We replant burnt and felled forest with clay seed balls and equip field crews who work from pickup trucks.
We need an electric hexacopter drone that carries the balls and drops them one at a time.

1. Volume: 40 a year.
2. Load: 5.5 kg of balls in one filling, 30 to 45 mm across and mixed, about 1 kg a litre when poured.
3. Dropping: one ball per command, whatever its size, at least every 1.5 s. A missed drop must be reported.
4. Power: our two 6-cell, 22 Ah packs, side by side 182 mm wide and 65 mm high, 6 kg the pair, each on a 300 A anti-spark plug. Crews change them without tools.
5. Flight: take-off mass under 30 kg, peak thrust at least twice the take-off weight, ten minutes' hover fully loaded.
6. Size ready to fly: at most 2.2 m across and 850 mm high.
7. Transport: one person brings it within 1.1 x 1.1 m, by hand, with nothing loose to lose.
8. Ground: stubble and slopes. Keep 60 mm free under the dropping gear. Aircraft and packs must survive a 3 g landing.
9. Weather: light rain, wet clay, grit, and storage at up to 60 °C in a closed truck.
10. Repair: twigs will break propellers. Crews replace them in the field with hex keys.
11. We supply the flight controller (74 x 46 x 17 mm, 90 g) and two satellite antennas, 61 mm across, which need open sky above the propellers.
12. Cost: aim for a works cost under 6,500 euros, without packs, controller, antennas and radio, with tooling written off over the first 80 machines.

The maker should be a small aircraft and machinery builder with its own machining, sheet metal, printing and electronics assembly, and regular suppliers of castings, composites, mouldings, extrusions, springs, gears, rubber, woodwork and surface treatment.

---

**What the load and the landing ask**

1. I estimate 15 kg for aircraft and dispenser, 0.7 of it leads. With 6 kg of packs and 5.5 kg of balls, take-off is 26.5 kg, or 260 N. I size the structure at the 30 kg limit: 294 N in hover and 883 N in a 3 g landing.
2. The worst filling is all 30 mm balls. At 60% packing, 5.5 litres hold 3.3 litres of clay, or about 233 balls of 14 ml. At 1.5 s each they take under six minutes, which fits one flight.

**Six propellers inside 2.2 m**

3. The propellers are 584 mm on a 1,410 mm motor circle, so the plan is 1,994 x 1,805 mm with 121 mm between tips. Propellers of 711 mm would hover on less power, but with 50 mm gaps they need 2 x 761 + 711 = 2,233 mm.
4. Each rotor gives 118 N at its peak, 708 N in all. Hover asks 43 N each, at about 6,400 x √(43/118) = 3,860 rpm. At an estimated 90 A in all, each motor gets 666 W. At 85% efficiency that is 1.4 N m, against 2.6 N m rated, so the motors drive directly. Two sealed 10 x 22 x 6 bearings carry each rotor.
5. Blades are moulded in PA6-GF30. I estimate a 2.1 kN pull at top speed and a 67 MPa peak at the bore, still to be tested. Sintered PA12 breaks near 48 MPa, so the blades earn their two moulds; there are also 480 a year to make. They swing on steel bushes and lie back along the arm.

**Arms that shrink by hand**

6. Detachable arms would leave loose pieces and six high-current plugs to handle daily. Arms that fold up put the lift's 118 N x 375 mm = 44 N m on the latch. I fold them sideways about vertical pivots, 330 mm out, because lift has no moment about a vertical axis.
7. Folded through 112°, each tube snaps into a holder on the next arm. The widest measure is then about 970 mm.
8. A hand-turned sleeve draws two threaded half shells onto the outer tube. The inner shell carries the lift: 44 N m on its 3,650 mm³ root section is 12 MPa in PA12.
9. The outer arm is 30 x 1.5 mm 6061-T6 tube. At its rivet hole, 118 N x 321 mm on 912 mm³ is 42 MPa, or about 125 MPa beside the hole. Carbon tubes would save about 0.3 kg in all; the cost aim decides for aluminium.
10. At the body, each arm sits in a 78 mm socket. About the socket's middle, the lift's moment is 118 N x 578 mm = 68 N m. Bedded in epoxy, the arm presses with 6 x 68,000 / (35 x 78²) = 1.9 MPa.

**Packs and balls under the body**

11. Packs on top of the body would save height but block the cover over the electronics. They lie on a plywood tray under it, held by two hook-and-loop straps round an aluminium keeper plate. The hopper hangs below the tray. Total height is 746 mm. The price is a filling gap of only 96 mm above the hopper's rim.
12. The hopper is 1.2 mm 5052 sheet. Below the notches in its rim it holds about 6 litres, after sheet and floor ramp.
13. Four 20 x 2 mm legs in 7075-T6 lean 19.3° to foam-covered skids of the same tube. If one corner lands first, its leg takes 883 N at a 187 mm lever: 165 N m on 464 mm³, or 363 MPa with 7 along the leg, against about 460 MPa yield. A 1.5 mm wall would save 0.25 kg but see about 450 MPa, and 6061-T6 yields at 240.

**One ball, whatever its size**

14. A pocket wheel needs a pocket about 46 mm wide and deep for the largest ball. A second 30 mm ball then stands 9 mm out of it and is sheared. A timed flap fails too: a 30 mm ball falls its own diameter in 78 ms, while the jaws take about half a second to close.
15. So the two jaws form an escapement. Shut, spring fingers 21.5 mm apart hold the column. Open, the fingers clear 47.5 mm and the column drops onto lips 9 mm apart. On closing, the fingers cut in above the lowest ball before the lips release it.
16. The gate motor gives 0.35 N m through 4.75 to 1, or 1.4 N m at 85%. Holding four large balls, 3 N at 18 mm, takes 0.06 N m; the rest springs a finger past a ball. At 126°/s a full stroke travels for 0.95 s, about 1.1 s with braking.
17. Balls arch over an outlet narrower than about five diameters, 225 mm here, which is wider than the hopper's floor. I feed them in single file through a 48 mm chute whose turning mouth breaks the arch. Bores widen downward, 48, 50 and 50.5 mm, so no joint between them leaves a ledge.
18. The stirrer motor gives 0.53 N m x 3.75 x 0.92 = 1.8 N m. Bearing and felt take an estimated 0.45, a full hopper 0.25 and an arch 1.0, together 1.7.
19. The funnel and gate hang on wire rope isolators, with a concertina hose above, so they give way to a knock.

**Current and leads**

20. The packs run in series at 44.4 V. A power board over the body's well feeds a 12 AWG pair down each arm, with slack stored in the outer tube for folding. Each speed controller lies in a finned sink under its motor. There is no main fuse, because a blown one would drop the aircraft; the controllers limit current instead. They can't limit a short ahead of themselves, which could start a fire: each arm's pair needs its own fuse at the power board, and each pack's lead one that only a dead short blows. Their ratings, room for them round the power board, and landing on five rotors have to be worked out and tested.

**Making 40 a year**

- Body, canopy, hinges, pods and leg fittings: sintered PA12. Moulds for these would load the first 80 machines heavily.
- Funnel, jaws and brackets: printed PETG, which softens near 75 °C; PLA would sag in a hot truck.
- Plates and hopper: laser-cut, and folded where needed.
- Arms, legs and skids: sawn extrusion and drawn tube.
- Motor seats, bells, sinks, shafts and the gate's metal gears: turned, then milled or hobbed where needed.
- Tray: routed plywood.
- Bought: stators, magnet rings, bearings, speed controllers, gear motors, belt, isolators, hose and plugs.

**Assembly and service**

1. Bond the inner arms into the body, lay in the power board with its leads, and bolt on the deck.
2. Fit the electronics through the deck's openings, then the belly plate and leg sockets.
3. Add outer arms, sleeves, holders and finished pods.
4. Push in the landing frames and hang the tray.
5. Build the dispenser aside and fix it with four M4 screws and one plug.
6. Close the canopy and fit the propellers last.

With the canopy off, every module in the body except the power board lifts out through the deck's openings.

**Check against the brief**

- Volume: met, the processes above suit 40 a year.
- 5.5 kg in one filling: met, about 6 litres for 5.5.
- One ball per command: to be tested with real clay balls. Interval: met by working, about 1.1 s, unless a missed drop has to be repeated; the two strokes' 2.2 s then miss it, and I have to ask you whether that may pass.
- Missed drop reported: a light sensor watches below the waiting ball; to be tested.
- Packs and tool-free change: met, the straps close round 182 x 65 mm with 80 mm to spare, by hand like the plugs. Whether your 300 A plugs and the packs bear the 415 A peak is still to be asked.
- Take-off mass: met by estimate, 26.5 kg; to be weighed.
- Thrust: 708 N against 589 N at the 30 kg limit; to be tested.
- Hover: 22 Ah x 0.8 / 90 A = 11.7 minutes by estimate; to be tested.
- Size: met, 1,994 of 2,200 mm across and 746 of 850 mm high.
- Transport: size met, about 970 of 1,100 mm, with no tools and nothing loose. Blades must be laid back first, and the six arms only fold together, so one person has to go round them in steps; to be tested.
- Ground clearance: met, about 73 mm with the gate open, against 60.
- Slopes: standing, it tips only past atan(262 / 643) = 22°, even with its weight at arm height; I need your steepest slope to judge that.
- 3 g landing: the tubes hold on one corner below a leg, which sees 363 of about 460 MPa. At a skid's end, 184 mm out from the tee, 883 N puts 350 MPa on the skid, but 883 N x √(187² + 202²) mm / 464 mm³, about 520 MPa, on the nearer leg if that takes it alone. The other leg's share has to be worked out, and the wall thickened if it is too small. Missed on one corner by the leg sockets: 883 N x 195 mm / (2 x 28 mm) pulls each inner M3 with 3.1 kN, and it yields near 2.3. They need a longer foot and larger screws. A longer foot bends more, though, and sintered nylon breaks near 48 MPa, so its thickness, or a metal socket, and the inserts' hold in the body have to be worked out. The nylon leg fittings, the inserts and the hopper's printed brackets are to be tested, also by a drop on a skid's end, which twists the legs as well. The straps carry 45 N in each of four strands; also to be tested.
- Rain and grit: gasket, grommets, drains and sealed bearings are provided, but the motors are open to air; to be tested.
- 60 °C storage: PA12 melts only near 180 °C, but creeps under its clamps' screws: the grip left on legs, pods and arms has to be worked out. PETG has only about 15 °C in hand, so its bolted joints are to be tested, as are the nose lens, printed in resin, and the epoxy joints.
- Propeller repair: met for the tools, with four M3 and two M5 screws. Spare blades come in weighed pairs, with threadlocker; the rotor's balance after a change in the field is to be tested.
- Controller and antennas: met; the 74 x 46 mm controller passes the deck's 140 mm opening, and the antennas stand about 28 mm above the propeller hubs.
- Cost: not costed; parts, hours and tooling have to be priced before release. Aluminium tube, sintering and folded sheet serve it.

Weak spots, none of which I accept: the stirrer has only 0.1 N m in hand, by estimate, so its load has to be measured with wet clay and a stronger gear motor fitted if it runs short; a 3 g landing on one corner overloads the leg's screws, moulded blades work at high stress, and either pack failing stops all six rotors. That drops 26.5 kg, and a parachute may not open from sowing height, so the manual bars everyone from the ground under the flight and from where the aircraft could fall. The hazard stays open until a supply that can land it on one pack is worked out. None of the four changes I ask for, to supply, fuses, leg sockets and blades, is in the model below yet, and all four hold up its release. A burst blade could hit someone, so the blades need a stronger eye, sized by spinning wet, hot samples to destruction.

design.py (build123d, millimetres) builds the pieces and their assembly, and ends with product, the parts list, where each made piece names the folder of its shop programs. Its other words: bodies: what moves as one, the first standing still; joins: how the copies of a body hold; joints: a tree, each at 0 in the pose drawn; stops: copies that meet at the end of a range; couples: gears, screws, belts and cables; cables: drawn only; order: each copy with the way it comes from, and how far; show: about six seconds of the product at work; carries: the load of its use; yearly: how many are made in a year; spec: the ratings, loads, sizes and flows of such a product; drives: what moves each axis; tools: tool points with their payload; balances: it walks, flies, swims or balances. Part 1 of 5:

FILE: design.py
"""Seed ball hexacopter: a folding 1.4 m frame, six power pods, a battery tray and a stirred hopper with a two-jaw gate."""

import functools
import math

from build123d import *


BASE = (Align.CENTER, Align.CENTER, Align.MIN)
TOP = (Align.CENTER, Align.CENTER, Align.MAX)
CUT = Mode.SUBTRACT
UP, DOWN = Vector(0, 0, 1), Vector(0, 0, -1)
OUT, SIDE = Vector(1, 0, 0), Vector(0, 1, 0)

# Layout
ARMS = 6
ARM_Z = 643  # arm axes above the floor
MOTOR_R = 705
HINGE_R = 330
ARM_ANGLES = [k * 360 / ARMS for k in range(ARMS)]
HUB_ANGLES = [281, 310, 219, 284, 335, 215]
HANDS = [-1, 1] * 3  # 1 turns anticlockwise, seen from above
SEAT_PLAY, CLAMP_PLAY = 0.2, 0.1  # a side, in a closed sintered socket; across, in a slit one, which springs open
LEAD_IN = 0.6
EDGE_BREAK = 0.3  # on cut edges that a hand or a strap meets

# Fasteners: clearance hole, and the nut's flats and height
CLEAR = {2: 2.4, 3: 3.4, 4: 4.5, 5: 5.5}
NUT = {3: (5.5, 2.4), 4: (7, 3.2), 5: (8, 4.7)}
LOCK_NUT_H = {3: 4, 4: 5, 5: 6.2}
HEX_KEY = {2: 1.5, 3: 2.5, 4: 3, 5: 4}
CAP_HEAD = {2: 3.8, 3: 5.5, 4: 7, 5: 8.5}
BUTTON_HEAD = {3: (5.7, 1.65, 2), 4: (7.6, 2.2, 2.5), 5: (9.5, 2.75, 3)}
TAPPING_PILOT = 1.8  # for a 2.2 screw
# Every metric nut has a nylon insert; screws in tapped metal and brass inserts are set with medium threadlocker.

# Body, about the centre of the arm plane
FACE_R, FACE_HALF = 166, 36  # the flat round each arm
WAIST = (122, 82)  # the notch above each leg
BELLY_Z, RIM_Z = -46, 28
FLOOR_Z, FLOOR_T = -28.5, 2.5
BODY_WALL, RIB_T = 3, 1.6
CHIN = 12  # bevel under each arm
VENT_W, VENT_PITCH = 4.5, 7.5
LOUVRE_W, LOUVRE_H, LOUVRE_PITCH = 82, 32, 11.5
WELL_HALF = 40
LEAD_SLOT_W, LEAD_SLOT_END = 26, 92  # where the battery leads leave
GROMMET_X, GROMMET_T, GROMMET_Z, GROMMET_SLIT, FEED_D = 46, 4, -38.5, 0.4, 8  # grommets are slit, to go on behind the plugs
SPARE_HOLE = (120, 92, 3)  # in the waist, for accessories
BELLY_HALF, BELLY_SCREW = 54, 47
PLATE_T = 2
ROOT_R = 88  # inner end of an arm
ROOT_BOLT_R = (103, 140)
ROOT_FOOT_Z, ROOT_BOSS_D, ROOT_SLEEVE, ROOT_WASHER = -24, 16, (8, 1.8), (4.3, 12, 1)  # each bolt clamps the deck on a sleeve, through arm and body
CANOPY_SCREW_R, CANOPY_SEAT = 154, 4
CANOPY_HOLE, CANOPY_WELL, CANOPY_WELL_WALL = 3.9, 8, 1.75  # screw and washer float 0.45 each way, as canopy and body shrink unequally; the insert still bears on the canopy
LIP_W, GASKET_W, GASKET_T, GASKET_SEAT = 7, 4, 3, 2  # closed-cell foam, squeezed by a third
SEAL_WASHER = (3.2, 7, 0.5)  # nylon, under each canopy screw
DECK_INSET, DECK_OPENING = 9, 70
NOSE_LAMP_Z, NOSE_LENS = 16, (25, 15, 21)  # its middle; width above, width below, height
CANOPY_WALL = 2
CANOPY_SKIRT = [(0, 1, 1), (13, 0.955, 0.97), (28, 0.62, 0.76)]  # height, share of the plan in x and y
CANOPY_SHOULDER, SHOULDER_RISE = [(124, 20), (103, 40), (92, 84), (58, 128)], 3.5  # a quarter of the creased step beside the spine
CANOPY_SPINE = [(-161, 49, 19), (-148, 56, 29), (-120, 66, 39), (-65, 78, 48), (0, 82, 51), (65, 76, 47), (120, 60, 35), (161, 44, 17)]  # y, half width, height

# Boards and modules in the body
BOARD_T = 1.6
POWER_HALF, POWER_HOLE, POWER_Z = 48, 42.5, -25.5
ARM_PAD_R, ARM_PAD_SIDE = 33, 7  # where the arm leads are soldered
ARM_LEAD_D, ARM_LEAD_Z, SIGNAL_D, SIGNAL_AT = 4, -5, 3, (6, 6)  # the leads inside an arm
SLACK_START, SLACK_PITCH, SLACK_TURNS = 62, 40, 4  # beyond the fold they lie in a loose twist
FEED_PAD = (16, 7)  # where the battery leads are soldered
AUX_PAD_Y = 42  # where the regulator and the power module are fed
STANDOFF_H = 20
CONTROLLER, DAMPER_T = (74, 46, 17), 3
DRIVER, DRIVER_HOLE = (44, 44), (18, 18)
DRIVER_SUPPLY, DRIVER_SIGNAL, DRIVER_GATE, DRIVER_STIRRER, DRIVER_REEDS = (-15.5, 8), (-4, -18), (18, -11), (18, 1), (18, 10.4)  # its sockets; no two take the same plug
DRIVER_AT, REGULATOR_AT, RECEIVER_AT, SENSOR_AT = (30, 104), (90, 118), (210, 104), (270, 108)  # bearing, radius
REGULATOR, RECEIVER, SENSOR = (30, 56, 16), (42, 26, 12), (38, 24, 12)
GATE_LEAD_HOLE, AERIAL_LEAD_HOLE, GNSS_LEAD_HOLE = (131, 53), (-131, -53), (131, 33)
LEAD_HOLE_D, GATE_LEAD_D, GATE_BUNDLE_R = 14, 1.8, 1.9  # the holes pass the plugs
SOCKET_PITCH, SOCKET_Z, SOCKET_DEPTH, SIGNAL_PLUG, PLUG_GRIP = 13, 7, 4, (10, 5, 6), 0.04  # round the flight controller
LAMP_BOARD, LAMP_SCREW, LAMP_LEAD, LAMP_POLE = (38, 14), 15.5, 3.8, 1.2

# Arms
INNER_AF, INNER_BEVEL, INNER_WALL = 35, 8, 1.5
LAND_W, LAND_T = 10, 3.5  # thicker strips inside the flats take the bolts and hinge screws
SOCKET_WALL = 3
SOCKET_AF = INNER_AF + 2 * SOCKET_WALL
COLLAR_D, COLLAR_L, COLLAR_RIBS = 52, 17, 48
TUBE_D, TUBE_WALL = 30, 1.5

# Fold hinge, about the arm's axis at the pivot
SOCKET_START, FLANGE_START, INNER_END, JOINT_FACE = -62, -13, -16, 2
SIDE_SCREWS, TOP_SCREWS, SPOT_FACE = (-52, -24), (-55, -33), 0.5
PIVOT_Y, KNUCKLE_R, KNUCKLE_HALF, LUG_R, LUG_TOP, PIVOT_SINK = -27, 6.2, 17.5, 8, 26, 1
FOLD = 112
JOINT_GAP = 0.3  # each half shell stands so far short of the parting, so that the sleeve draws them onto the tube
NECK_R, NECK_END, FLARE_END, FLARE_SPAN = 22.6, 16, 11, 50
THREAD_ROOT, THREAD_CREST, THREAD_PITCH, THREAD_START, THREAD_PLAY = 21.1, 22.5, 6, 23, 0.3
CONE_L, CONE_END = 5, 46  # a cone at each end of the thread
CONE_DROP = NECK_R - THREAD_ROOT
CONE_START, CONE_TIP = CONE_END - CONE_L, THREAD_ROOT - CONE_DROP
TUBE_START, TUBE_RIVET, NOSE_END, NOSE_R = 5, 54, 61, 17.9
SLEEVE_START, FLUTE_END, SLEEVE_END, SLEEVE_R, SLEEVE_NOSE_R, SLEEVE_RIBS = NECK_END, 51, 69, 25.2, 23, 36
SLEEVE_RING, SLEEVE_RING_X, SLEEVE_GROOVE = (30, 2), 66.5, (1.65, 2.7)  # greased O-ring; its groove's depth from the tube and width
LOCK_TURNS, LOCK_SPARE = 5, 3  # the sleeve can run on so far, to take up scatter and wear
HOLDER_Y, HOLDER_R, HOLDER_HALF, HOLDER_T, HOLDER_SINK = 29, 6, 16, 8, 4.5
FORK_L, FORK_R, FORK_TIP, FORK_MOUTH, HOLDER_SWING = 65, 22, 14, 28, 142
HOLDER_EAR, HOLDER_WAIST, HOLDER_RIB = (9, 23.5), (34, 15), 1.5  # from the pivot, and half the height there
HOLDER_ARCS, HOLDER_SPOKES = (22, 29, 36, 43, 50), (0, 13, 50, 78, 104)  # ribs about the fork's centre: radii, bearings

# Satellite antennas
MAST_R, MAST_D, MAST_WALL, MAST_TOP, MAST_CLAMP_W = 231, 14, 1, 84, 18
DISH_D, DISH_H, DISH_BLEND, PUCK_D, PUCK_H, DISH_LEAD, DISH_SLOT = 52, 8, 3, 61, 11, (-13, 4), (15, 7)

# Power pod, about the motor's axis on the arm's axis
POD_R, POD_BOTTOM, POD_TOP, POD_ROOF, POD_WALL = 35, -2, 11, 2.5, 3.5
POD_MOUTH, POD_SPLIT, TUBE_END, POD_SOCKET_R, POD_SLIT, POD_SLIT_END = -88, -38, -43, 17.4, 1.2, -46
POD_CLAMP_X, POD_CLAMP_Y, POD_EAR, POD_WASHER = (-81, -71), 19.3, 7, (3.2, 7, 0.5)
POD_RIVET = -70  # under the socket: it sets the rotor upright and keeps the pod on its tube
POD_SCREW, POD_SPACER = 20, (3.2, 6, 20)  # in x and y; the spacers take the screws' load from seat to sink
POD_NECK = (25, 20)  # passes the plug on the controller's leads
POD_NOSE_X, POD_NOSE_HALF, POD_LAMP_Z, LENS_H, LENS_EAR = 38, 21, -4, 6, 2
POD_NOSE_Z, POD_NOSE_H, POD_NOSE_BEVEL = -3, 22, 1.6
POD_NOSE_SPAN = 50  # degrees each way: beside the sink the hood ends blunt there, 1.3 thick
LENS_W, BEZEL_H, BEZEL_BEVEL, BEZEL_SEAT = 26, 5, 1, 3.2  # the dark frame round the lens; its screws are sunk
SINK_R, SINK_BASE, SINK_H, SINK_BEVEL, PLUG_D, PLUG_H = 34, 3, 13, 5, 8, 4
TUB_R, TUB_FLOOR = 32, 3  # the controller lies in the hollow sink
TUB_Z = POD_TOP - POD_SPACER[2]
FIN_SLOT, FIN_PITCH, FIN_FIRST, FIN_SLOTS, CHANNEL_W = 2.5, 4.5, 5.5, 6, 7
ESC, CASE_CORNER = (56, 30, 15), 3
ESC_POCKET, ESC_PLAY, ESC_BOND = 1, 0.1, 0.15  # a pocket in the sink's floor sets it square: depth, play a side, bond line
ESC_Z = TUB_Z - ESC_POCKET + ESC_BOND
POD_PLUG, POD_PLUG_AT, POD_PLUG_POLE = (44, 22, 12), (-115, 0, -2), 6  # it comes out of the tube ahead of the socket's mouth, where fingers reach it
PHASE_X, PHASE_PLUG, PHASE_PITCH, PHASE_PIN = 20.5, (20, 7, 8), 6.5, (4, 8)  # the motor plugs into the controller as the pod is shut
PHASE_Z, PHASE_FLOAT, PHASE_EARS, PHASE_LIFT = 6, 0.8, (26, 1), 0.4  # its ears lie loose between roof and seat, so that its pins find the sockets
SEAT_VENT_R, SEAT_VENTS, SEAT_BEVEL = 22, (68, 112, 180, 248, 292), (3, 2)  # cooling air passes from the fins to the windings, and under the bell's rim
BEARING_BORE, BEARING_D, BEARING_W, BALL_PITCH_D, BALL_D = 10, 22, 6, 16, 3.2  # 6900, sealed
BEARING_PRESS, JOURNAL_PLAY = 0.01, 0.01  # the seat is N7; the journal is g6 and slides in, as the rotor's unbalance turns with it
WAVE_WASHER = (10.2, 16, 0.2, 0.7)  # bore, outside, sheet and fitted height: 30 N on both bearings
SEAT_T, SEAT_PILOT_D, TOWER_D, TOWER_TOP, STATOR_SHOULDER_D, SEAT_WEB_D = 5, 28, 27, 35, 30, 19
STATOR_D, STATOR_H, STATOR_Z, STATOR_SLOTS = 62, 15, 19, 24
MAGNET_RING_D, AIR_GAP, POLES, MAGNET_T, MAGNET_GAP = 68.3, 0.4, 28, 1.2, 1.4  # N42SH magnets in a steel yoke
MAGNET_SEAT_D, BELL_ROOM_D = MAGNET_RING_D + 0.04, 64.5
BELL_D, BELL_Z, BELL_TOP, BELL_T = 70, 17, 41.5, 5
BELL_GROOVE_Z, BELL_GROOVE = 37, (1.6, 1)  # under the roof's rim: width, depth
BELL_VENTS, VENT_R, VENT_D = 8, 23, 12
SHAFT_END, SHAFT_HEAD_D, SHAFT_HEAD_H, SHAFT_PRESS = 8.5, 13, 2, 0.03
CIRCLIP_GROOVE, CIRCLIP_SLOT = 9.6, 1.1  # DIN 471, 10 x 1

# Propeller, 23 x 8.8 inch
HUB_PCD, POST_D, POST_HOLE, HUB_BORE = 20, 6, 3.2, 13.05  # four M3 on a 20 mm circle
HUB_T, HUB_CAP_T, HUB_END_R, HUB_MID_R = 5.5, 3, 12, 15
BLADE_PIVOT, ROOT_HALF, ROOT_T, ROOT_L, ROOT_TAPER, ROOT_DRAFT, ROOT_HOLE = 22, 12.5, 9, 18, 10, 1, 8.2
BLEND_ROW, BLEND_CHORD, BLEND_T = 2, (0.1, 0.15, 0.65, 0.7), 3  # the root runs out inside this section: shares of its chord, and thickness
CORE_W, CORE_PITCH, CORE_R, CORE_ARC, CORE_START, CORE_END, CORE_FLOOR = 1.7, 4.4, 9.2, (75, 165), 7, 32, 2.9  # slots from above bring the root's walls down to what can be moulded
BLADE_BUSH_D, BLADE_BUSH_BORE, BLADE_WASHER, ROOT_PLAY = 8, 5.1, (8.4, 16, 1), 0.1  # a hard washer on each face of the root
FRICTION_RING = (16, 1.3)  # O-ring round the lower washer, squeezed by 15%; it presses the root up, as the lift does
HUB_GAP = ROOT_T + 2 * BLADE_WASHER[2] + ROOT_PLAY
BLADE_Z = BELL_TOP + HUB_T + HUB_GAP - BLADE_WASHER[2] - ROOT_T / 2
# radius, chord, blade angle, thickness, leading edge ahead of the pitch axis, rise
BLADE_ROWS = [(34, 19, 0, 8.4, 9.5, 0), (44, 23, 7, 6.8, 11, 0), (56, 35, 17, 4.7, 14, 0), (70, 46, 20, 4.3, 17, 0), (88, 52, 20, 4.2, 19, 0), (115, 51, 17, 4, 19, 0.5),
              (150, 46, 13.5, 3.6, 17, 1), (200, 37, 10, 2.9, 14, 1.5), (250, 27, 8, 2.2, 10, 2), (278, 21, 7.5, 1.8, 7.5, 2), (292, 12, 7, 1.3, 2.5, 2)]
# Blades are paired by weight to 0.1 g, and each rotor is balanced with dabs of epoxy putty in its bell

# Landing gear
LEG_D, LEG_WALL, LEG_SPLAY, LEG_Y = 20, 2, 19.3, 70
SKID_X, SKID_L, SKID_BARE, FOAM_D = 316, 544, 10, 38  # the tube stands out of the foam at each end
SKID_Z = FOAM_D / 2
GRIP_D, SLIT, EAR_X, EAR_R, EAR_HALF, PINCH_GRIP = 27, 1.6, 15.5, 4.6, 6, 11
LEG_SOCKET_L, LEG_SOCKET_FLOOR, LEG_SOCKET_EARS, LEG_FLANGE_T = 46, 8, (18, 35), 5
LEG_FLANGE, LEG_SCREWS = (-27, 7, 22), [(-21, -15), (-21, 15), (2, -17.5), (2, 17.5)]
TEE_W, TEE_H, TEE_FLOOR, TEE_EAR, TEE_BLEND = 36, 36, 12, (15, 26), 4
CLAMP_L, CLAMP_EARS, CLAMP_REACH, FOOT_W, FOOT_H = 39, (12, 30), 27, 20, 14
CABLE_TIE_BUNDLE, CABLE_TIE_W, CABLE_TIE_T, CABLE_TIE_HEAD = 23, 3.6, 1.2, (6.4, 6.2, 4.6)  # round a leg and the gate's leads

# Battery tray
TRAY_Z, TRAY_T, KEEPER_T, MAT_T = 473, 6, 1.5, 2
FOOT_Z = TRAY_Z + KEEPER_T  # the upper leg clamps' feet
TRAY_HALF, TRAY_CORNER, TRAY_HOLE_Y, TRAY_HOLE_D = (144, 128), 44, 107, 6.5
STRAP_W, STRAP_T, STRAP_Y, STRAP_SLOT_X, STRAP_SLOT_W, STRAP_TWIST = 25, 1.5, 35, (-92, 96), 14, 25
STRAP_L, STRAP_BEND, STRAP_LIE_X = 600, 4, 80  # goes round the keeper plate and two 6-cell 22 Ah packs, together 182 x 65, with 80 to spare
AERIAL_AT, AERIAL_LEAN, AERIAL_L = (-122, -92), 35, 115
SMA_D, SMA_FLAT, SMA_HOLE, SMA_L, SMA_GRIP, SMA_BOOT = 6.35, 5.9, (6.5, 6), 14, 6.5, 31  # SMA bulkhead, 1/4-36, in its standard D hole in the keeper plate
SMA_NUT, SMA_WASHER, AERIAL_HOLE_D = (8, 2), (6.4, 10, 0.5), 12  # they lie in the tray's hole, clear of the wood
PLUG, PLUG_AT, POLE_Y = (16, 34, 36), (161, 0, 452), 8

# Hopper
HOPPER_RIM, HOPPER_FLOOR = Vector(169, 202, 371), Vector(77, 69, 241)  # a corner of each
SHEET_T, BEND_R, BEND_END, SEAM_GAP = 1.2, 1.5, 4, 0.25
NOTCH_HALF, NOTCH_Z = 98, 350
FLOOR_FLANGE, FLOOR_FLANGE_HALF, FLOOR_RIVET = 20, 58, (66, 35)
OUTLET_D, SPOUT_R, SPOUT_FOOT_R, SPOUT_Z, SPOUT_WALL = 91, 48, 54, 212, 2.5
SPOUT_SCREW, SPOUT_EAR_T, DRAIN_R, DRAIN_D = (63, 18), 4.6, 42, 14
RAMP_H, RAMP_PLAY, RAMP_LIP, RAMP_SLOPE, RAMP_FLAT, RAMP_MOUTH_R = 29, 0.8, 1.2, 26, 44, 38
STRIP_W, STRIP_SPAN, RIVET_X, RIVET_ROWS, RIVET_STAGGER, RIVET_HOLE = 30, (17, 179), 7.5, (39, 100, 161), 4, 3.3
SHELF_Z, SHELF_X, SHELF_T, SHELF_W, SHELF_DROP, SHELF_BOLT = 337, 192, 6, 50, 48, 28
HANGER_X, HANGER_Z, HANGER_W, HANGER_BACK, HANGER_FOOT, HANGER_T = 85, 310, 40, 45, 66, 5
HANGER_BOLT, HANGER_SCREW, ISOLATOR_OUT = 13, 32, 52  # a short screw from inside the hopper keeps each bracket from turning; its hole stays open outside
ISOLATOR_DROP, ISOLATOR_SAG, ISOLATOR_T, ISOLATOR_R, ROPE_D = 65, 30, 8, 11, 1.6
LUG_W, LUG_T, LUG_TIP, LUG_TAIL, LUG_SCREWS = 28, 6, 18, 77, (84, 97)

# Stirrer. Seed balls of 30 to 45 mm leave the hopper in single file, down a chute and a hose that ends in the funnel's throat
CHUTE_BORE, CHUTE_END, MOUTH_Z, MOUTH_BEVEL = 48, 202, 236.5, (2, 3)  # the largest ball passes, and two of the smallest can't wedge
HOSE_BORE, HOSE_D, HOSE_WALL, HOSE_CUFF, HOSE_FOLDS = 50, 54, 0.8, 10, 12  # fitted two thirds drawn out, so that the funnel sways freely
SPIGOT_D, SPIGOT_BEAD = 51, 0.4  # the upper cuff is stretched over it
STIRRER_R, STIRRER_Z, STIRRER_STEP, STIRRER_SCREW_R, STIRRER_HEAD_Z = 37, 233, 1.5, 33.5, 237.5  # a ring that is the chute's mouth, a step below the floor
STIRRER_HOLE, STIRRER_HEAD_D = 2.7, 4.8  # the ring's rim centres it, so its screws have room to spare
SKIRT_Z, SKIRT_WALL, STANDPIPE_WALL, STIRRER_GAP = 228.3, 1.3, 1.5, 0.7  # its skirt hangs inside the chute's standpipe: grit would have to climb 4 mm to the bearing
SLINGER_R, FELT, FELT_SQUEEZE = 44.5, (77, 83, 3), 0.5  # the pulley's flange roofs the belt, and its felt ring wipes the underside of the floor's lip
ROD_D, ROD_GAP, RODS = 10, 0.8, [((30, 0, 5), (50, -30, 6.3)), ((30, 180, 5), (36, 170, 5))]  # a trailing arm and a nub lift the arch's feet: radius, bearing, height over the floor
ROD_CROWN, ROD_FILLET = 4.5, 1.5  # each stands on the ring with its whole width
SLEW_BORE, SLEW_D, SLEW_W, SLEW_Z = 60, 78, 10, 217  # 6812, sealed
SLEW_HOOK, SLEW_HOOK_SPAN, SLEW_HOOK_SLIT, SLEW_BARB = 1.4, 16, 1, 0.4  # three hooks keep it on its seat, and let it be pulled off by hand
BELT_PITCH, BELT_W, BELT_BACK, PULLEY_TEETH, MOTOR_PULLEY_TEETH = 3, 9, 1.2, 90, 24  # HTD 3M, 435 long
PITCH_LINE, GROOVE_W, GROOVE_DEPTH, PULLEY_FACE = 0.38, 2, 1.28, 11.5
MOTOR_PULLEY_HUB, MOTOR_PULLEY_FLANGE, MOTOR_PULLEY_FACE, PULLEY_SCREW = (16, 7.5), (26, 1.2), 10.3, (4, 5)  # diameter, length
PULLEY_BACK = 3  # close to the gearbox, to spare its bearing
STIRRER_MOTOR_Y, BELT_TAKE_UP, CUP_Z, CUP_R, CUP_FLOOR, TAIL_Z = 128.1, 2, 215.5, 24, 5, 222  # behind the funnel
DROP_EYE, DROP_EYE_Z, DROP_WINDOW, DROP_LEAD_Z = (20, 10, 3.5), 106, (8, 6), 134  # a flat sensor, let into the rear wall below the waiting ball
LEAD_PLUG, LEAD_PLUG_Z = (16, 7, 30), 262  # parts the dispenser from the airframe

# The stirrer's planetary gear motor
PLANET_D = 36  # gearbox diameter
PLANET_MOTOR = 35.8  # motor diameter
PLANET_GEAR = 33  # gearbox length, longer with each stage
PLANET_CAN = 57  # motor length behind it
PLANET_ENC = 0  # encoder's length behind the motor, without its plug; 0 without one
PLANET_SHAFT = 8  # shaft diameter
PLANET_FLAT = 7  # shaft thickness at the flat
PLANET_CUT = 15  # length of the flat
PLANET_E = 20  # shaft length from the front face
PLANET_BOSS = 22  # centring boss diameter
PLANET_BH = 2.5  # centring boss height
PLANET_PCD = 28  # bolt circle
PLANET_N = 4  # tapped holes
PLANET_MS = 3  # thread of the holes
PLANET_DEEP = 7  # depth of the holes

# Funnel and gate
FLANGE_Z, FLANGE_T, FLANGE_HALF = 212, 3, (93, 104)
FUNNEL_WALL, FUNNEL_SIDE_SLOPE, THROAT_Z = 3, 40, 152
THROAT_X, THROAT_Y, THROAT_WALL = 27, 26, 5
THROAT_BORE, THROAT_END, HOSE_SEAT, HOSE_SOCKET_D = 50.5, 136, 144, 59  # a round guide under the hose, a little wider: on any ledge small balls would wedge
RIM_NOTCH = (110, 16)  # in the rear rim, under the belt's tail
TONGUE_Z, TONGUE_HALF, COVER_Y, COVER_T, COVER_FOOT, COVER_NECK, COVER_SCREW_X = 101, 16, 45, 2.5, 4, 11, 9
GATE_Z, GATE_OPEN = 113, 60
MODULE, COUPLING_TEETH, SECTOR_TEETH, PINION_TEETH, BACKLASH = 1.25, 46, 38, 14, 0.15
BEVEL_MODULE, BEVEL_TEETH, CROWN_TEETH, BEVEL_FACE, BEVEL_SHIFT = 1.5, 12, 21, 5, 0.25
COUPLING_SPAN, SECTOR_SPAN = (-71, 71), (-72, 14)  # degrees that keep their teeth
END_PLAY, JAW_HUB_T, JAW_HUB_R, JAW_BOSS_D, JAW_BOSS_H, JAW_PCD, BUSH_D = 0.2, 6, 14.5, 18, 4.6, 23, 8
JAW_LEAN, CHEEK_T, JAW_BACK, JAW_WALL = 28, 4, 39, 3
TIE_AT, TIE_R, TIE_SLEEVE_D, TIE_SLEEVE_WALL, TIE_SINK = (-32.5, 29), 6.5, 10, 2.4, 1.6
OPEN_STOP_R, OPEN_STOP = 19.5, (8, 8, 6)
FRONT_CHEEK = [(-39, 29), (-39, -23), (-15, -30), (5, -20), (12, -8), (-2, 17), (-18, 28), (-30, 35)]
REAR_CHEEK = [(-39, 29), (-39, -23), (21, -34), (27, -4), (8, 12), (-18, 28), (-30, 35)]
LOBE_R, LOBE_PLAY = 37, 0.8  # the rear cheeks' lobes are halved, to pass each other
# The jaws are an escapement. Shut, their fingers carry the column. Open, it drops onto their lips. As they shut again, the fingers cut in over the lowest ball, and then the lips let that go.
JAW_FLOOR, JAW_FLOOR_T, JAW_FLOOR_END, CRUMB_SLOT_END = -17, 6, -9, -2
LIP_R, LIP_BEARING, LIP_L, LIP_RAKE, LIP_VEE, LIP_HALF, LIP_RIB_H = 26, -53, 18, 11, 8, 20.5, 8  # the point of its V, which centres the ball
FINGER_W, FINGER_T, FINGER_BEND = 30, 0.5, 2  # a leaf spring: it gives way where it meets a ball
FINGER_HEEL, FINGER_LEG, FINGER_TOP, FINGER_TIP, FINGER_CURL, FINGER_TAIL, FINGER_SCREW = -23, -5, 15, 10.8, 120, 2, (-17, 9)
JAW_MAGNET, MAGNET_BOSS, REED = (-16.5, 20.5), (8, 5), (3.2, 3.2, 14)
REED_1, REED_2 = (33.5, 144), (48.5, 121.5)  # the magnet faces a blade of the upright one when shut, of the level one when open
APEX_Y, AXLE_BOSS, MOTOR_FACE = 43, 2, 26
SPLINE_D, AXLE_BORE, AXLE_HEAD_BORE, AXLE_BOSS_BORE = 17.5, 4.1, 8, 9  # the gate pinion's shortened teeth key it into the crown wheel
GEARBOX_D, GEARBOX_L, CAN_D, CAN_L, SHAFT_OFF, GEARBOX_PCD = 37, 24, 34.5, 30.8, 7, 31  # 37 mm gear motor
SHAFT_FLAT, PINION_BACK = 9, 6.5  # where the flat starts on its 6 mm shaft, and where the pinion starts
CRADLE_R, CRADLE_T, CRADLE_FOOT, CRADLE_H, CRADLE_SCREW = 26, 5, 3.5, 42, (12, -24)
CRADLE_TAB = (9, 3, 2)  # two on the funnel's wall, above the cradle


def sin(a):
    return math.sin(math.radians(a))


def cos(a):
    return math.cos(math.radians(a))


def tan(a):
    return math.tan(math.radians(a))


def polar(r, a):
    return (r * cos(a), r * sin(a))


def corners(x, y):
    return [(x, y), (-x, y), (-x, -y), (x, -y)]


def seat(at, way=UP, x=None):
    """A place whose z axis points along way: a screw's head, a nut or an insert's mouth lies on that side."""
    return Location(Plane(origin=at, z_dir=way, x_dir=x))


def floor_z(r):
    """The height of the hopper's conical floor at that radius."""
    return MOUTH_Z + (r - CHUTE_BORE / 2) * tan(RAMP_SLOPE)


def leg_x(z):
    return SKID_X - (z - SKID_Z) * tan(LEG_SPLAY)


# Sizes that follow from those above
FRONT_Y = FACE_R * sin(60) + FACE_HALF * cos(60)
DECK_Z = SOCKET_AF / 2
CONTROLLER_TRAY_Z = POWER_Z + PLATE_T + STANDOFF_H
LEG_TOP_X = leg_x(ARM_Z + BELLY_Z)
LEG_L = (ARM_Z + BELLY_Z - SKID_Z) / cos(LEG_SPLAY) - TEE_FLOOR - LEG_SOCKET_FLOOR
INNER_L = HINGE_R + INNER_END - ROOT_R
TUBE_L = MOTOR_R + TUBE_END - HINGE_R - TUBE_START
MAST_L = MAST_TOP - DISH_BLEND - SOCKET_AF / 2
FOAM_L = SKID_L / 2 - SKID_BARE - LEG_Y - TEE_W / 2
POST = HUB_PCD / 2 * cos(45)
BLADE_SWING = 180 + ROOT_TAPER - math.degrees(math.atan2(POST, BLADE_PIVOT - POST) + math.asin((ROOT_HALF + POST_D / 2) / math.hypot(POST, BLADE_PIVOT - POST)))
HOPPER_RISE = HOPPER_RIM - HOPPER_FLOOR
SIDE_SLOPE = math.degrees(math.atan2(HOPPER_RISE.X, HOPPER_RISE.Z))
END_SLOPE = math.degrees(math.atan2(HOPPER_RISE.Y, HOPPER_RISE.Z))
GATE_X = MODULE * COUPLING_TEETH / 2
CROWN_Z = GATE_Z + math.sqrt((MODULE * (SECTOR_TEETH + PINION_TEETH) / 2) ** 2 - GATE_X**2)
MESH_ANGLE = math.degrees(math.atan2(CROWN_Z - GATE_Z, GATE_X))
MOTOR_TILT = math.degrees(math.asin(BEVEL_TEETH / CROWN_TEETH))
CROWN_R = BEVEL_MODULE * CROWN_TEETH / 2
NECK_Y = THROAT_Y + THROAT_WALL
JAW_HUB_Y = NECK_Y + END_PLAY + 1
CHEEK_Y = JAW_HUB_Y + JAW_HUB_T
CRADLE_BACK = (APEX_Y - NECK_Y) * cos(MOTOR_TILT) + (THROAT_Z - CROWN_Z) * sin(MOTOR_TILT)
TIE = Vector(TIE_AT).rotate(Axis.Z, -JAW_LEAN)  # the tie bolt from the left pivot, gate shut
PINION_START, CROWN_START = NECK_Y + END_PLAY - APEX_Y, CHEEK_Y + 0.4 - APEX_Y  # from the cones' apex
CROWN_ROOT, PINION_PHASE = -(1.25 + BEVEL_SHIFT) * BEVEL_MODULE, MESH_ANGLE + 180 + 180 / PINION_TEETH
AXLE_HEAD = NECK_Y + AXLE_BOSS + 6 - END_PLAY - APEX_Y
SPOUT_TOP, FELT_Z = HOPPER_FLOOR.Z - SHEET_T, HOPPER_FLOOR.Z + SHEET_T + FELT_SQUEEZE - FELT[2]
PULLEY_R, MOTOR_PULLEY_R = (teeth * BELT_PITCH / (2 * math.pi) - PITCH_LINE for teeth in (PULLEY_TEETH, MOTOR_PULLEY_TEETH))
BELT_Z = CUP_Z + PULLEY_BACK + MOTOR_PULLEY_HUB[1] + MOTOR_PULLEY_FLANGE[1] + MOTOR_PULLEY_FACE / 2

# Frames. The hopper's walls have z pointing out of them and y running up them.
BODY = Pos(0, 0, ARM_Z)
ARM_FRAMES = [BODY * Rot(0, 0, a) for a in ARM_ANGLES]
HINGE_FRAMES = [f * Pos(HINGE_R, 0, 0) for f in ARM_FRAMES]
POD_FRAMES = [f * Pos(MOTOR_R, 0, 0) for f in ARM_FRAMES]
ROTOR_FRAMES = [BODY * Pos(*polar(MOTOR_R, a)) * Rot(0, 0, h) for a, h in zip(ARM_ANGLES, HUB_ANGLES)]
BLADE_FRAMES = [f * Rot(0, 0, a) * Pos(BLADE_PIVOT, 0, BLADE_Z) for f in ROTOR_FRAMES for a in (0, 180)]
MAST_FRAMES = [ARM_FRAMES[k] * Pos(MAST_R, 0, 0) * Rot(0, 0, -ARM_ANGLES[k]) for k in (0, 3)]
HALVES = [Rot(0, 0, 0), Rot(0, 0, 180)]
ALONG_LEG = Rot(0, -LEG_SPLAY, 0)
SIDE_WALL = Plane((HOPPER_FLOOR.X, 0, HOPPER_FLOOR.Z), x_dir=SIDE, z_dir=(cos(SIDE_SLOPE), 0, -sin(SIDE_SLOPE)))
END_WALL = Plane((0, -HOPPER_FLOOR.Y, HOPPER_FLOOR.Z), x_dir=OUT, z_dir=(0, -cos(END_SLOPE), -sin(END_SLOPE)))
HANGER_UP = (HANGER_Z - HOPPER_FLOOR.Z) / cos(END_SLOPE)
HANGER = Location(END_WALL) * Pos(0, HANGER_UP, 0) * Rot(-90, 0, 0)  # z up the wall, -y away from it
ISOLATOR_FOOT = HANGER * Pos(0, -ISOLATOR_OUT - ISOLATOR_SAG, -ISOLATOR_DROP)
SHELF_UP = (SHELF_Z - HOPPER_FLOOR.Z) / cos(SIDE_SLOPE)
SHELF_ROOT = HOPPER_FLOOR.X + SHELF_UP * sin(SIDE_SLOPE)
FRONT = Location(Plane.XZ)  # x right, y up, z toward the nose
CROWN = FRONT * Pos(0, CROWN_Z, APEX_Y)
GATE_MOTOR = seat(CROWN.position, (0, sin(MOTOR_TILT), -cos(MOTOR_TILT)), -OUT) * Pos(0, 0, -MOTOR_FACE)
STIRRER_MOTOR = Pos(0, STIRRER_MOTOR_Y, CUP_Z)


def on_legs(z, inward=0):
    """A level frame at each leg at height z, x pointing outward."""
    return [h * Pos(leg_x(z) - inward, y, z) for h in HALVES for y in (-LEG_Y, LEG_Y)]


def bay(at):
    """A frame on the body's floor, x pointing outward."""
    return Rot(0, 0, at[0]) * Pos(at[1], 0, FLOOR_Z)


def within(frames, places):
    return [f * p for f in frames for p in places]


# Where fasteners sit, in the frame of the piece that takes them
ROOT_TOPS = [Rot(0, 0, a) * Pos(r, 0, DECK_Z) for a in ARM_ANGLES for r in ROOT_BOLT_R]
ROOT_FEET = [Rot(0, 0, a) * seat((r, 0, ROOT_FOOT_Z), DOWN, OUT) for a in ARM_ANGLES for r in ROOT_BOLT_R]
CANOPY_INSERTS = [Pos(*polar(CANOPY_SCREW_R, a), RIM_Z) for a in ARM_ANGLES]
BELLY_INSERTS = [seat((x, y, BELLY_Z), DOWN) for x, y in corners(BELLY_SCREW + 2, BELLY_SCREW - 17)]
POWER_INSERTS = [Pos(x, y, POWER_Z) for x, y in corners(POWER_HOLE, POWER_HOLE)]
DRIVER_INSERTS = [bay(DRIVER_AT) * Pos(x, y, 5) for x, y in corners(*DRIVER_HOLE)]
LEG_INSERTS = [BODY.inverse() * f * seat((x, y, 0), DOWN) for f in on_legs(ARM_Z + BELLY_Z) for x, y in LEG_SCREWS]
LEAD_HOLES = [Pos(x, y, FLOOR_Z) for x, y in (GATE_LEAD_HOLE, AERIAL_LEAD_HOLE, *corners(*GNSS_LEAD_HOLE)[:2])]
NOSE_LAMP = seat((0, 6 - FRONT_Y, NOSE_LAMP_Z - 2), -SIDE, OUT)  # the lamp board's front face
LAMP_HOLES = [Pos(x, 0, 0) for x in (-LAMP_SCREW, LAMP_SCREW)]
POD_LAMP = seat((POD_NOSE_X, 0, POD_LAMP_Z), OUT, SIDE)  # the lamp board's back
HINGE_SCREWS = [seat(Vector(x, 0, 0) + way * (SOCKET_AF / 2 - SPOT_FACE), way) for way, row in ((SIDE, SIDE_SCREWS), (-SIDE, SIDE_SCREWS), (UP, TOP_SCREWS), (DOWN, TOP_SCREWS)) for x in row]
ARM_BOLT_HOLES = [Pos(r - ROOT_R, 0, INNER_AF / 2) for r in ROOT_BOLT_R]
ARM_SCREW_HOLES = [Pos(HINGE_R - ROOT_R, 0, 0) * p * Pos(0, 0, SPOT_FACE - SOCKET_WALL) for p in HINGE_SCREWS]
TUBE_HOLES = [seat((TUBE_D / 2, 0, TUBE_RIVET - TUBE_START), OUT), seat((-TUBE_D / 2, 0, TUBE_L + POD_RIVET - TUBE_END), -OUT)]
BELL_VENT_SPOTS = [polar(VENT_R, k * 360 / BELL_VENTS) for k in range(BELL_VENTS)]
SEAT_VENT_SPOTS = [polar(SEAT_VENT_R, a) for a in SEAT_VENTS]
PIVOT_BOLT, PIVOT_NUT = Pos(0, PIVOT_Y, LUG_TOP - PIVOT_SINK), seat((0, PIVOT_Y, PIVOT_SINK - LUG_TOP), DOWN, OUT)
HOLDER_BOLT, HOLDER_NUT = Pos(0, HOLDER_Y, LUG_TOP - HOLDER_SINK), seat((0, HOLDER_Y, HOLDER_SINK - LUG_TOP), DOWN, OUT)
TUBE_RIVET_SEAT = Pos(TUBE_RIVET, 0, NOSE_R - 0.4)
POD_RIVET_SEAT = seat((POD_RIVET, 0, -TUBE_RIVET_SEAT.position.Z), DOWN)
MAST_INSERT = seat((0, -SOCKET_AF / 2 - 2, -4), -SIDE)
POD_CLAMP_SCREWS = [Pos(x, y, POD_EAR) for x in POD_CLAMP_X for y in (-POD_CLAMP_Y, POD_CLAMP_Y)]
POD_CLAMP_NUTS = [seat((x, y, 3 - POD_EAR), DOWN, OUT) for x in POD_CLAMP_X for y in (-POD_CLAMP_Y, POD_CLAMP_Y)]
POD_SCREWS = [seat((x, y, TUB_Z - TUB_FLOOR), DOWN) for x, y in corners(POD_SCREW, POD_SCREW)]
TEE_SCREWS = [seat((EAR_HALF, y, TEE_EAR[1]), OUT, UP) for y in (-TEE_EAR[0], TEE_EAR[0])]
CLAMP_COLLAR = Pos(CLAMP_REACH, 0, 0) * ALONG_LEG
SOCKET_PINCH = [ALONG_LEG * seat((EAR_X, -EAR_HALF, -s), -SIDE, UP) for s in LEG_SOCKET_EARS]
CLAMP_PINCH = [CLAMP_COLLAR * seat((EAR_X, -EAR_HALF, s), -SIDE, UP) for s in CLAMP_EARS]
ACROSS_EAR = Pos(0, 0, -PINCH_GRIP) * Rot(180, 0, 0)  # from a pinch screw to its nut
TURNED_OVER = Rot(180, 0, 0)
CRADLE_INSERTS = [seat((x, CRADLE_BACK, CRADLE_SCREW[1]), SIDE) for x in (-CRADLE_SCREW[0], CRADLE_SCREW[0])]
GEARBOX_SCREWS = [Pos(0, -SHAFT_OFF, CRADLE_FOOT) * Pos(*polar(GEARBOX_PCD / 2, a)) for a in (30, 150, 210, 330)]
JAW_PIVOTS = [seat((x, y * NECK_Y, GATE_Z), SIDE * y, OUT * (1 if x < 0 else -1)) for x in (-GATE_X, GATE_X) for y in (-1, 1)]  # left front, left rear, right front, right rear
CROWN_AXLE = seat((0, -NECK_Y - AXLE_BOSS, CROWN_Z), -SIDE)
COVER_SCREWS = [seat((x, THROAT_WALL / 2 - NECK_Y, TONGUE_Z - COVER_FOOT), DOWN) for x in (-COVER_SCREW_X, COVER_SCREW_X)]
RAMP_INSERTS = [seat((x, y, HOPPER_FLOOR.Z + SHEET_T), DOWN) for x, y in corners(*SPOUT_SCREW)]
HANGER_INSERT = seat((0, 0, HANGER_SCREW), SIDE)
STIRRER_SCREWS = [Pos(*polar(STIRRER_SCREW_R, a), STIRRER_HEAD_Z) for a in range(45, 360, 90)]
PLANET_SCREWS = [Pos(*polar(PLANET_PCD / 2, a), CUP_FLOOR) for a in range(45, 360, 90)]
DROP_SENSOR = seat((0, NECK_Y - DROP_EYE[2], DROP_EYE_Z), SIDE, OUT)
REEDS = [Pos(x, REED[1] / 2 - NECK_Y, z) * Rot(0, turn, 0) for (x, z), turn in ((REED_1, 0), (REED_2, 90))]
FINGER_INSERTS = [seat((FINGER_SCREW[0], JAW_FLOOR, way * FINGER_SCREW[1]), SIDE) for way in (-1, 1)]
COUPLING_PHASE = 90 / COUPLING_TEETH  # a quarter of a pitch, so that one sector serves both jaws


def holes(places, d, depth, above=0):
    """Round holes from each place down along its -z, begun that far above it."""
    with Locations(*[p * Pos(0, 0, above) for p in places]):
        Cylinder(d / 2, depth + above, align=TOP, mode=CUT)


def bosses(places, d, depth):
    with Locations(*places):
        Cylinder(d / 2, depth, align=TOP)


def nut_pockets(places, size, depth):
    """Hexagon pockets that keep a nut from turning."""
    for place in places:
        extrude(place * hexagon(NUT[size][0] + 0.2), depth, mode=CUT)


def lead_ins(places, d, size=LEAD_IN):
    """A chamfer on the mouth of each bore."""
    with Locations(*places):
        Cone(d / 2 - 0.1, d / 2 + size, size + 0.1, align=TOP, mode=CUT)


def rivet_seat(place):
    """Hole, spot face and 120 degree countersink for a blind rivet into a tube."""
    holes([place], RIVET_HOLE, 4)
    holes([place], 6.8, 0, above=1)
    with Locations(place):
        Cone(RIVET_HOLE / 2, 3.4, 1, align=TOP, mode=CUT)


def hexagon(flats):
    with BuildSketch() as outline:
        RegularPolygon(flats / 2, 6, major_radius=False)
    return outline.sketch


def annulus(inner, outer):
    with BuildSketch() as outline:
        Circle(outer)
        Circle(inner, mode=CUT)
    return outline.sketch


def polygon(points):
    """A face through these corners, facing +z whichever way round they run."""
    area = sum(a[0] * b[1] - a[1] * b[0] for a, b in zip(points, [*points[1:], points[0]]))
    with BuildSketch() as outline:
        Polygon(*(points if area > 0 else points[::-1]), align=None)
    return outline.sketch


def arm_section(grow=0.0):
    """The inner arm's eight-sided outline, grown evenly."""
    flats = INNER_AF + 2 * grow
    with BuildSketch() as outline:
        Rectangle(flats, flats)
        chamfer(outline.vertices(), INNER_BEVEL + grow * (2 - math.sqrt(2)))
    return outline.sketch


def across_arm(x):
    return Plane.YZ.offset(x)


def turned(profile):
    """A round piece from its (radius, z) outline."""
    with BuildPart() as piece:
        revolve(Plane.XZ * polygon(profile), Axis.Z)
    return piece.part


# ---------------------------------------------------------------- body


def body_plan(inset=0.0):
    """The body seen from above: a flat at each arm, straight nose and tail, a waist above each leg."""
    points = [tuple(Vector(FACE_R, y).rotate(Axis.Z, a))[:2] for a in ARM_ANGLES for y in (-FACE_HALF, FACE_HALF)] + corners(*WAIST)
    with BuildSketch() as plan:
        Polygon(*sorted(points, key=lambda p: math.atan2(p[1], p[0])), align=None)
        if inset:
            offset(amount=-inset, kind=Kind.INTERSECTION)
    return plan.sketch

def belly_pockets():
    """The cells between the ribs on the underside."""
    with BuildSketch() as cells:
        add(body_plan(BODY_WALL))
        RegularPolygon(FACE_R - CHIN - BODY_WALL, ARMS, major_radius=False, rotation=30, mode=Mode.INTERSECT)
        with PolarLocations(FACE_R / 2, 2 * ARMS):
            Rectangle(FACE_R + 20, RIB_T, mode=CUT)
        for r in (80, ROOT_BOLT_R[0], 122, ROOT_BOLT_R[1]):
            with PolarLocations(r, ARMS):
                Rectangle(RIB_T, 2 * r * tan(30) + 1, mode=CUT)
        for r in ROOT_BOLT_R:
            with PolarLocations(r, ARMS):
                Circle(ROOT_BOSS_D / 2, mode=CUT)
        Rectangle(2 * BELLY_HALF, 2 * BELLY_HALF, mode=CUT)
        with Locations(corners(LEG_TOP_X, LEG_Y)):
            Rectangle(-2 * LEG_FLANGE[0], 2 * LEG_FLANGE[2], mode=CUT)
    return [cell for cell in cells.faces() if cell.area > 40]


def nose_lens_outline(grow=0.0):
    above, below, high = (v / 2 + grow for v in NOSE_LENS)
    with BuildSketch() as outline:
        Polygon((-below, -high), (below, -high), (above, high), (-above, high), align=None)
        fillet(outline.vertices(), 2.5 + grow)
    return outline.sketch


def make_body():
    """Centre body with six arm sockets, a ribbed underside and a well for the distribution board."""
    nose = Plane.XZ.offset(FRONT_Y)
    with BuildPart() as body:
        extrude(Plane.XY.offset(BELLY_Z) * body_plan(), RIM_Z - BELLY_Z)
        extrude(Plane.XY.offset(FLOOR_Z) * body_plan(BODY_WALL), RIM_Z - 4 - FLOOR_Z, mode=CUT)
        extrude(Plane.XY.offset(RIM_Z) * body_plan(LIP_W), -5, mode=CUT)
        extrude(Plane.XY.offset(RIM_Z) * body_plan(LIP_W - GASKET_W - 0.5), -GASKET_SEAT, mode=CUT)  # gasket rebate
        # arm sockets on their webs
        arm_turns = [Rot(0, 0, a) for a in ARM_ANGLES]
        extrude([(t * (across_arm(ROOT_R - SOCKET_WALL) * arm_section(SOCKET_WALL))).face() for t in arm_turns], FACE_R - ROOT_R + 1)
        with Locations(*[t * Pos((ROOT_R + FACE_R) / 2, 0, FLOOR_Z) for t in arm_turns]):
            Box(FACE_R - ROOT_R - 2, 3, 9, align=BASE)
        bosses([p * TURNED_OVER * Pos(0, 0, 5) for p in ROOT_FEET], ROOT_BOSS_D, 10)
        bosses(CANOPY_INSERTS, 8, RIM_Z - DECK_Z + 1)
        bosses(POWER_INSERTS, 9, 4)
        bosses(DRIVER_INSERTS, 8, 6)
        extrude([(t * (across_arm(ROOT_R) * arm_section(SEAT_PLAY))).face() for t in arm_turns], FACE_R - ROOT_R + 1, mode=CUT)
        extrude([(t * (across_arm(ROOT_R - 4) * arm_section(-INNER_WALL))).face() for t in arm_turns], 5, mode=CUT)
        for t in arm_turns:
            loft([t * (across_arm(FACE_R - LEAD_IN) * arm_section(SEAT_PLAY)), t * (across_arm(FACE_R) * arm_section(SEAT_PLAY + LEAD_IN))], mode=CUT)
        # a bevel and five slots under each arm
        chin = polygon([(FACE_R - CHIN, BELLY_Z), (FACE_R + 1, BELLY_Z), (FACE_R + 1, FLOOR_Z - 1)])
        extrude([(t * (Plane.XZ * chin)).face() for t in arm_turns], FACE_HALF + CHIN, both=True, mode=CUT)
        with Locations(*[t * Pos(FACE_R - 4, k * VENT_PITCH, BELLY_Z) for t in arm_turns for k in range(-2, 3)]):
            Box(CHIN + 6, VENT_W, 12, align=BASE, mode=CUT)
        # fluted panel, nose and tail
        for face in (nose, Plane((0, FRONT_Y, 0), x_dir=-OUT, z_dir=SIDE)):
            with BuildSketch(face):
                with Locations((0, BELLY_Z + LOUVRE_H / 2 - 3)):
                    RectangleRounded(LOUVRE_W, LOUVRE_H + 6, 5)
                    with GridLocations(LOUVRE_PITCH, 0, 6, 1):
                        Rectangle(2, LOUVRE_H + 8, mode=CUT)
            extrude(amount=-1.5, mode=CUT)
        # nose lamp
        extrude(nose * Pos(0, NOSE_LAMP_Z) * nose_lens_outline(1.5), 1)
        extrude(nose.offset(1) * Pos(0, NOSE_LAMP_Z) * nose_lens_outline(SEAT_PLAY), -LIP_W + 1.5, mode=CUT)
        bosses([NOSE_LAMP * p * TURNED_OVER for p in LAMP_HOLES], 6, 4)
        holes([NOSE_LAMP * p * TURNED_OVER for p in LAMP_HOLES], TAPPING_PILOT, 5.4)
        # underside
        with BuildSketch(Plane.XY.offset(BELLY_Z)):
            add(belly_pockets())
        extrude(amount=FLOOR_Z - FLOOR_T - BELLY_Z, mode=CUT)
        with BuildSketch(Plane.XY.offset(BELLY_Z)):
            RectangleRounded(2 * WELL_HALF, 2 * WELL_HALF, 12)
        extrude(amount=POWER_Z - BELLY_Z, mode=CUT)
        with Locations((0, 0, BELLY_Z)):
            Box(2 * LEAD_SLOT_END, LEAD_SLOT_W, FLOOR_Z - FLOOR_T - BELLY_Z, align=BASE, mode=CUT)
        # holes
        holes(ROOT_TOPS, ROOT_SLEEVE[0] + 2 * SEAT_PLAY, DECK_Z - ROOT_FOOT_Z)
        holes(ROOT_FEET, ROOT_WASHER[1] + 2 * SEAT_PLAY, 0, above=ROOT_FOOT_Z - BELLY_Z)
        holes(CANOPY_INSERTS + BELLY_INSERTS + POWER_INSERTS + LEG_INSERTS, 4, 8)
        holes(DRIVER_INSERTS, 4, 6)
        holes(LEAD_HOLES, LEAD_HOLE_D, FLOOR_Z - BELLY_Z)
        holes([seat((x, y, SPARE_HOLE[2]), (x, 0, 0)) for x, y in corners(*SPARE_HOLE[:2])], 4.5, 1.5, above=3)
    return body.part


def make_gasket():
    with BuildPart() as gasket:
        with BuildSketch():
            add(body_plan(LIP_W - GASKET_W))
            add(body_plan(LIP_W), mode=CUT)
        extrude(amount=GASKET_T)
    return gasket.part


def spine_section(y, half, high):
    with BuildSketch(Plane.XZ.offset(-y)) as section:
        with BuildLine():
            side = [(half, -3), (0.94 * half, 0.45 * high), (0.76 * half, 0.85 * high), (0.4 * half, 0.98 * high)]
            arch = Spline(*side, (0, high), *[(-x, z) for x, z in side[::-1]])
            Line(arch @ 1, arch @ 0)
        make_face()
    return section.sketch


def canopy_form(wall):
    """The canopy's outside, or with a wall the room under it: a faceted skirt, a raised shoulder and a rounded spine from nose to tail."""
    plan = sorted(body_plan(1.1 * wall).vertices(), key=lambda v: math.atan2(v.Y, v.X))
    step = sorted((p for x, y in CANOPY_SHOULDER for p in corners(x - 1.5 * wall, y - wall)), key=lambda p: math.atan2(p[1], p[0]))
    skirt = lambda rise: [Plane.XY.offset(z + rise - wall * (z > 0)) * polygon([(v.X * sx, v.Y * sy) for v in plan]) for z, sx, sy in CANOPY_SKIRT]
    end = CANOPY_SPINE[-1][0] - wall
    with BuildPart() as form:
        loft(skirt(SHOULDER_RISE), ruled=True)
        loft([Plane.XY.offset(z) * polygon([(x * share, y * share) for x, y in step]) for z, share in ((10, 1.12), (35, 0.93))], ruled=True, mode=Mode.INTERSECT)
        loft(skirt(0), ruled=True)
        loft([spine_section(max(min(y, end), -end), half - 1.3 * wall, high - 1.15 * wall) for y, half, high in CANOPY_SPINE])
        split(bisect_by=Plane.XY.offset(wall))
    return form.part


def make_canopy():
    screws = [Pos(*polar(CANOPY_SCREW_R, a), CANOPY_SEAT) for a in ARM_ANGLES]
    with BuildPart() as canopy:
        add(canopy_form(0))
        with BuildPart(mode=CUT):
            add(canopy_form(CANOPY_WALL))
            extrude(body_plan(LIP_W), CANOPY_WALL + 0.5)  # leaves the flange that presses the gasket
            holes(screws, CANOPY_WELL + 2 * CANOPY_WELL_WALL, CANOPY_SEAT, above=20)  # leaves the screws' wells
        holes(screws, CANOPY_WELL, 0, above=15)
        holes(screws, CANOPY_HOLE, CANOPY_SEAT)
    return canopy.part


def make_deck():
    """Ties the arm roots together."""
    with BuildPart() as deck:
        with BuildSketch():
            add(body_plan(DECK_INSET))
            with PolarLocations(CANOPY_SCREW_R + 5, ARMS):
                RectangleRounded(21, 12, 5, mode=CUT)
            with Locations((0, -FRONT_Y), (0, FRONT_Y)):
                RectangleRounded(56, 36, 6, mode=CUT)
            Circle(DECK_OPENING, mode=CUT)
            with Locations(polar(106, 150), polar(106, 330)):
                Circle(21, mode=CUT)
            for (bearing, r), size in ((DRIVER_AT, DRIVER), (REGULATOR_AT, REGULATOR), (RECEIVER_AT, RECEIVER), (SENSOR_AT, SENSOR)):
                with Locations(polar(r, bearing)):
                    RectangleRounded(size[0] + 4, size[1] + 4, 4, rotation=bearing, mode=CUT)  # each module lifts out through its window
            with Locations([tuple(p.position)[:2] for p in ROOT_TOPS]):
                Circle(CLEAR[4] / 2, mode=CUT)
        extrude(amount=PLATE_T)
    return deck.part


def make_belly_plate():
    with BuildPart() as plate:
        with BuildSketch():
            RectangleRounded(2 * BELLY_HALF, 2 * BELLY_HALF, 8)
            with Locations((-BELLY_HALF, 0), (BELLY_HALF, 0)):
                RectangleRounded(2 * (BELLY_HALF - GROMMET_X - GROMMET_T), LEAD_SLOT_W, 2, mode=CUT)  # the plate runs on under the grommets
            with Locations([tuple(p.position)[:2] for p in BELLY_INSERTS]):
                Circle(CLEAR[3] / 2, mode=CUT)
        extrude(amount=PLATE_T)
    return plate.part


def slit_holes(spots, d, bearing):
    """A hole for each lead, and a slit from it to the grommet's edge."""
    with BuildSketch() as cuts:
        with Locations([Pos(spot) * Rot(0, 0, bearing) for spot in spots]):
            Circle(d / 2)
            Rectangle(INNER_AF, GROMMET_SLIT, align=(Align.MIN, Align.CENTER))
    return cuts.sketch


def make_lead_grommet():
    with BuildPart() as grommet:
        with BuildSketch():
            Rectangle(LEAD_SLOT_W, FLOOR_Z - FLOOR_T - BELLY_Z)
            add(slit_holes([(-FEED_PAD[1], 0), (FEED_PAD[1], 0)], FEED_D, 90), mode=CUT)
        extrude(amount=GROMMET_T)
    return grommet.part


def make_arm_grommet():
    """Closes an arm's root against water, and takes the pull of folding off the leads' solder joints."""
    with BuildPart() as grommet:
        with BuildSketch():
            add(arm_section(-INNER_WALL))
            add(slit_holes([(-ARM_PAD_SIDE, ARM_LEAD_Z), (ARM_PAD_SIDE, ARM_LEAD_Z)], ARM_LEAD_D, 270), mode=CUT)
            add(slit_holes([(-SIGNAL_AT[0], SIGNAL_AT[1])], SIGNAL_D, 90), mode=CUT)
        extrude(amount=GROMMET_T)
    return grommet.part


def round_grommet(bore):
    with BuildPart() as grommet:
        with BuildSketch():
            Circle(LEAD_HOLE_D / 2)
            add(slit_holes([(0, 0)], bore, 0), mode=CUT)
        extrude(amount=FLOOR_T)
    return grommet.part


def make_floor_grommet():
    return round_grommet(SIGNAL_D)


def make_gate_grommet():
    """For the dispenser's six leads in one bundle."""
    return round_grommet(2 * GATE_BUNDLE_R + GATE_LEAD_D)


def make_controller_tray():
    with BuildPart() as tray:
        with BuildSketch():
            RectangleRounded(CONTROLLER[0] - 4, CONTROLLER[1], 5)
            for a in (45, -45):
                SlotCenterToCenter(2 * math.sqrt(2) * POWER_HOLE, 10, rotation=a)
            with Locations(corners(POWER_HOLE, POWER_HOLE)):
                Circle(CLEAR[3] / 2, mode=CUT)
        extrude(amount=PLATE_T)
    return tray.part


def make_damper_pad():
    with BuildPart() as pad:
        with BuildSketch():
            RectangleRounded(CONTROLLER[0] - 10, CONTROLLER[1] - 6, 4)
            RectangleRounded(CONTROLLER[0] - 34, CONTROLLER[1] - 26, 4, mode=CUT)
        extrude(amount=DAMPER_T)
    return pad.part


def bare_board(size, screws, d, thick):
    with BuildPart() as board:
        with BuildSketch():
            RectangleRounded(*size, 2)
            with Locations(screws):
                Circle(d / 2, mode=CUT)
        extrude(amount=thick)
    return board.part


def make_distribution_board():
    return bare_board((2 * POWER_HALF, 2 * POWER_HALF), corners(POWER_HOLE, POWER_HOLE), 3.2, PLATE_T)


def make_gate_driver():
    return bare_board(DRIVER, corners(*DRIVER_HOLE), 3.2, BOARD_T)


def make_lamp_board():
    return bare_board(LAMP_BOARD, [(-LAMP_SCREW, 0), (LAMP_SCREW, 0)], 2.4, BOARD_T)


def make_nose_lens():
    with BuildPart() as lens:
        extrude(nose_lens_outline(), BODY_WALL)
        with GridLocations(3, 3, 5, 5):
            with Locations((0, 0.5, BODY_WALL)):
                Box(2.2, 2.2, 0.5, align=BASE)  # diffusing studs
        extrude(nose_lens_outline(-1.5), 1.5, mode=CUT)
    return lens.part


# ---------------------------------------------------------------- arms


def inner_arm_section():
    with BuildSketch() as section:
        add(arm_section())
        with BuildSketch(mode=CUT):
            add(arm_section(-INNER_WALL))
            with PolarLocations(INNER_AF / 2 - LAND_T / 2, 4):
                Rectangle(LAND_T, LAND_W, mode=CUT)
    return section.sketch


def make_inner_arm():
    """Eight-sided extrusion, from its root in the body to the hinge."""
    with BuildPart() as arm:
        extrude(across_arm(0) * inner_arm_section(), INNER_L)
        holes(ARM_BOLT_HOLES, ROOT_SLEEVE[0] + CLAMP_PLAY, INNER_AF)
        holes(ARM_SCREW_HOLES, 3, LAND_T + 1)
    return arm.part


def make_root_sleeve():
    """Takes a root bolt's whole preload, from washer to deck, so that neither tube nor nylon is squeezed."""
    return round_tube(*ROOT_SLEEVE, DECK_Z - ROOT_FOOT_Z)
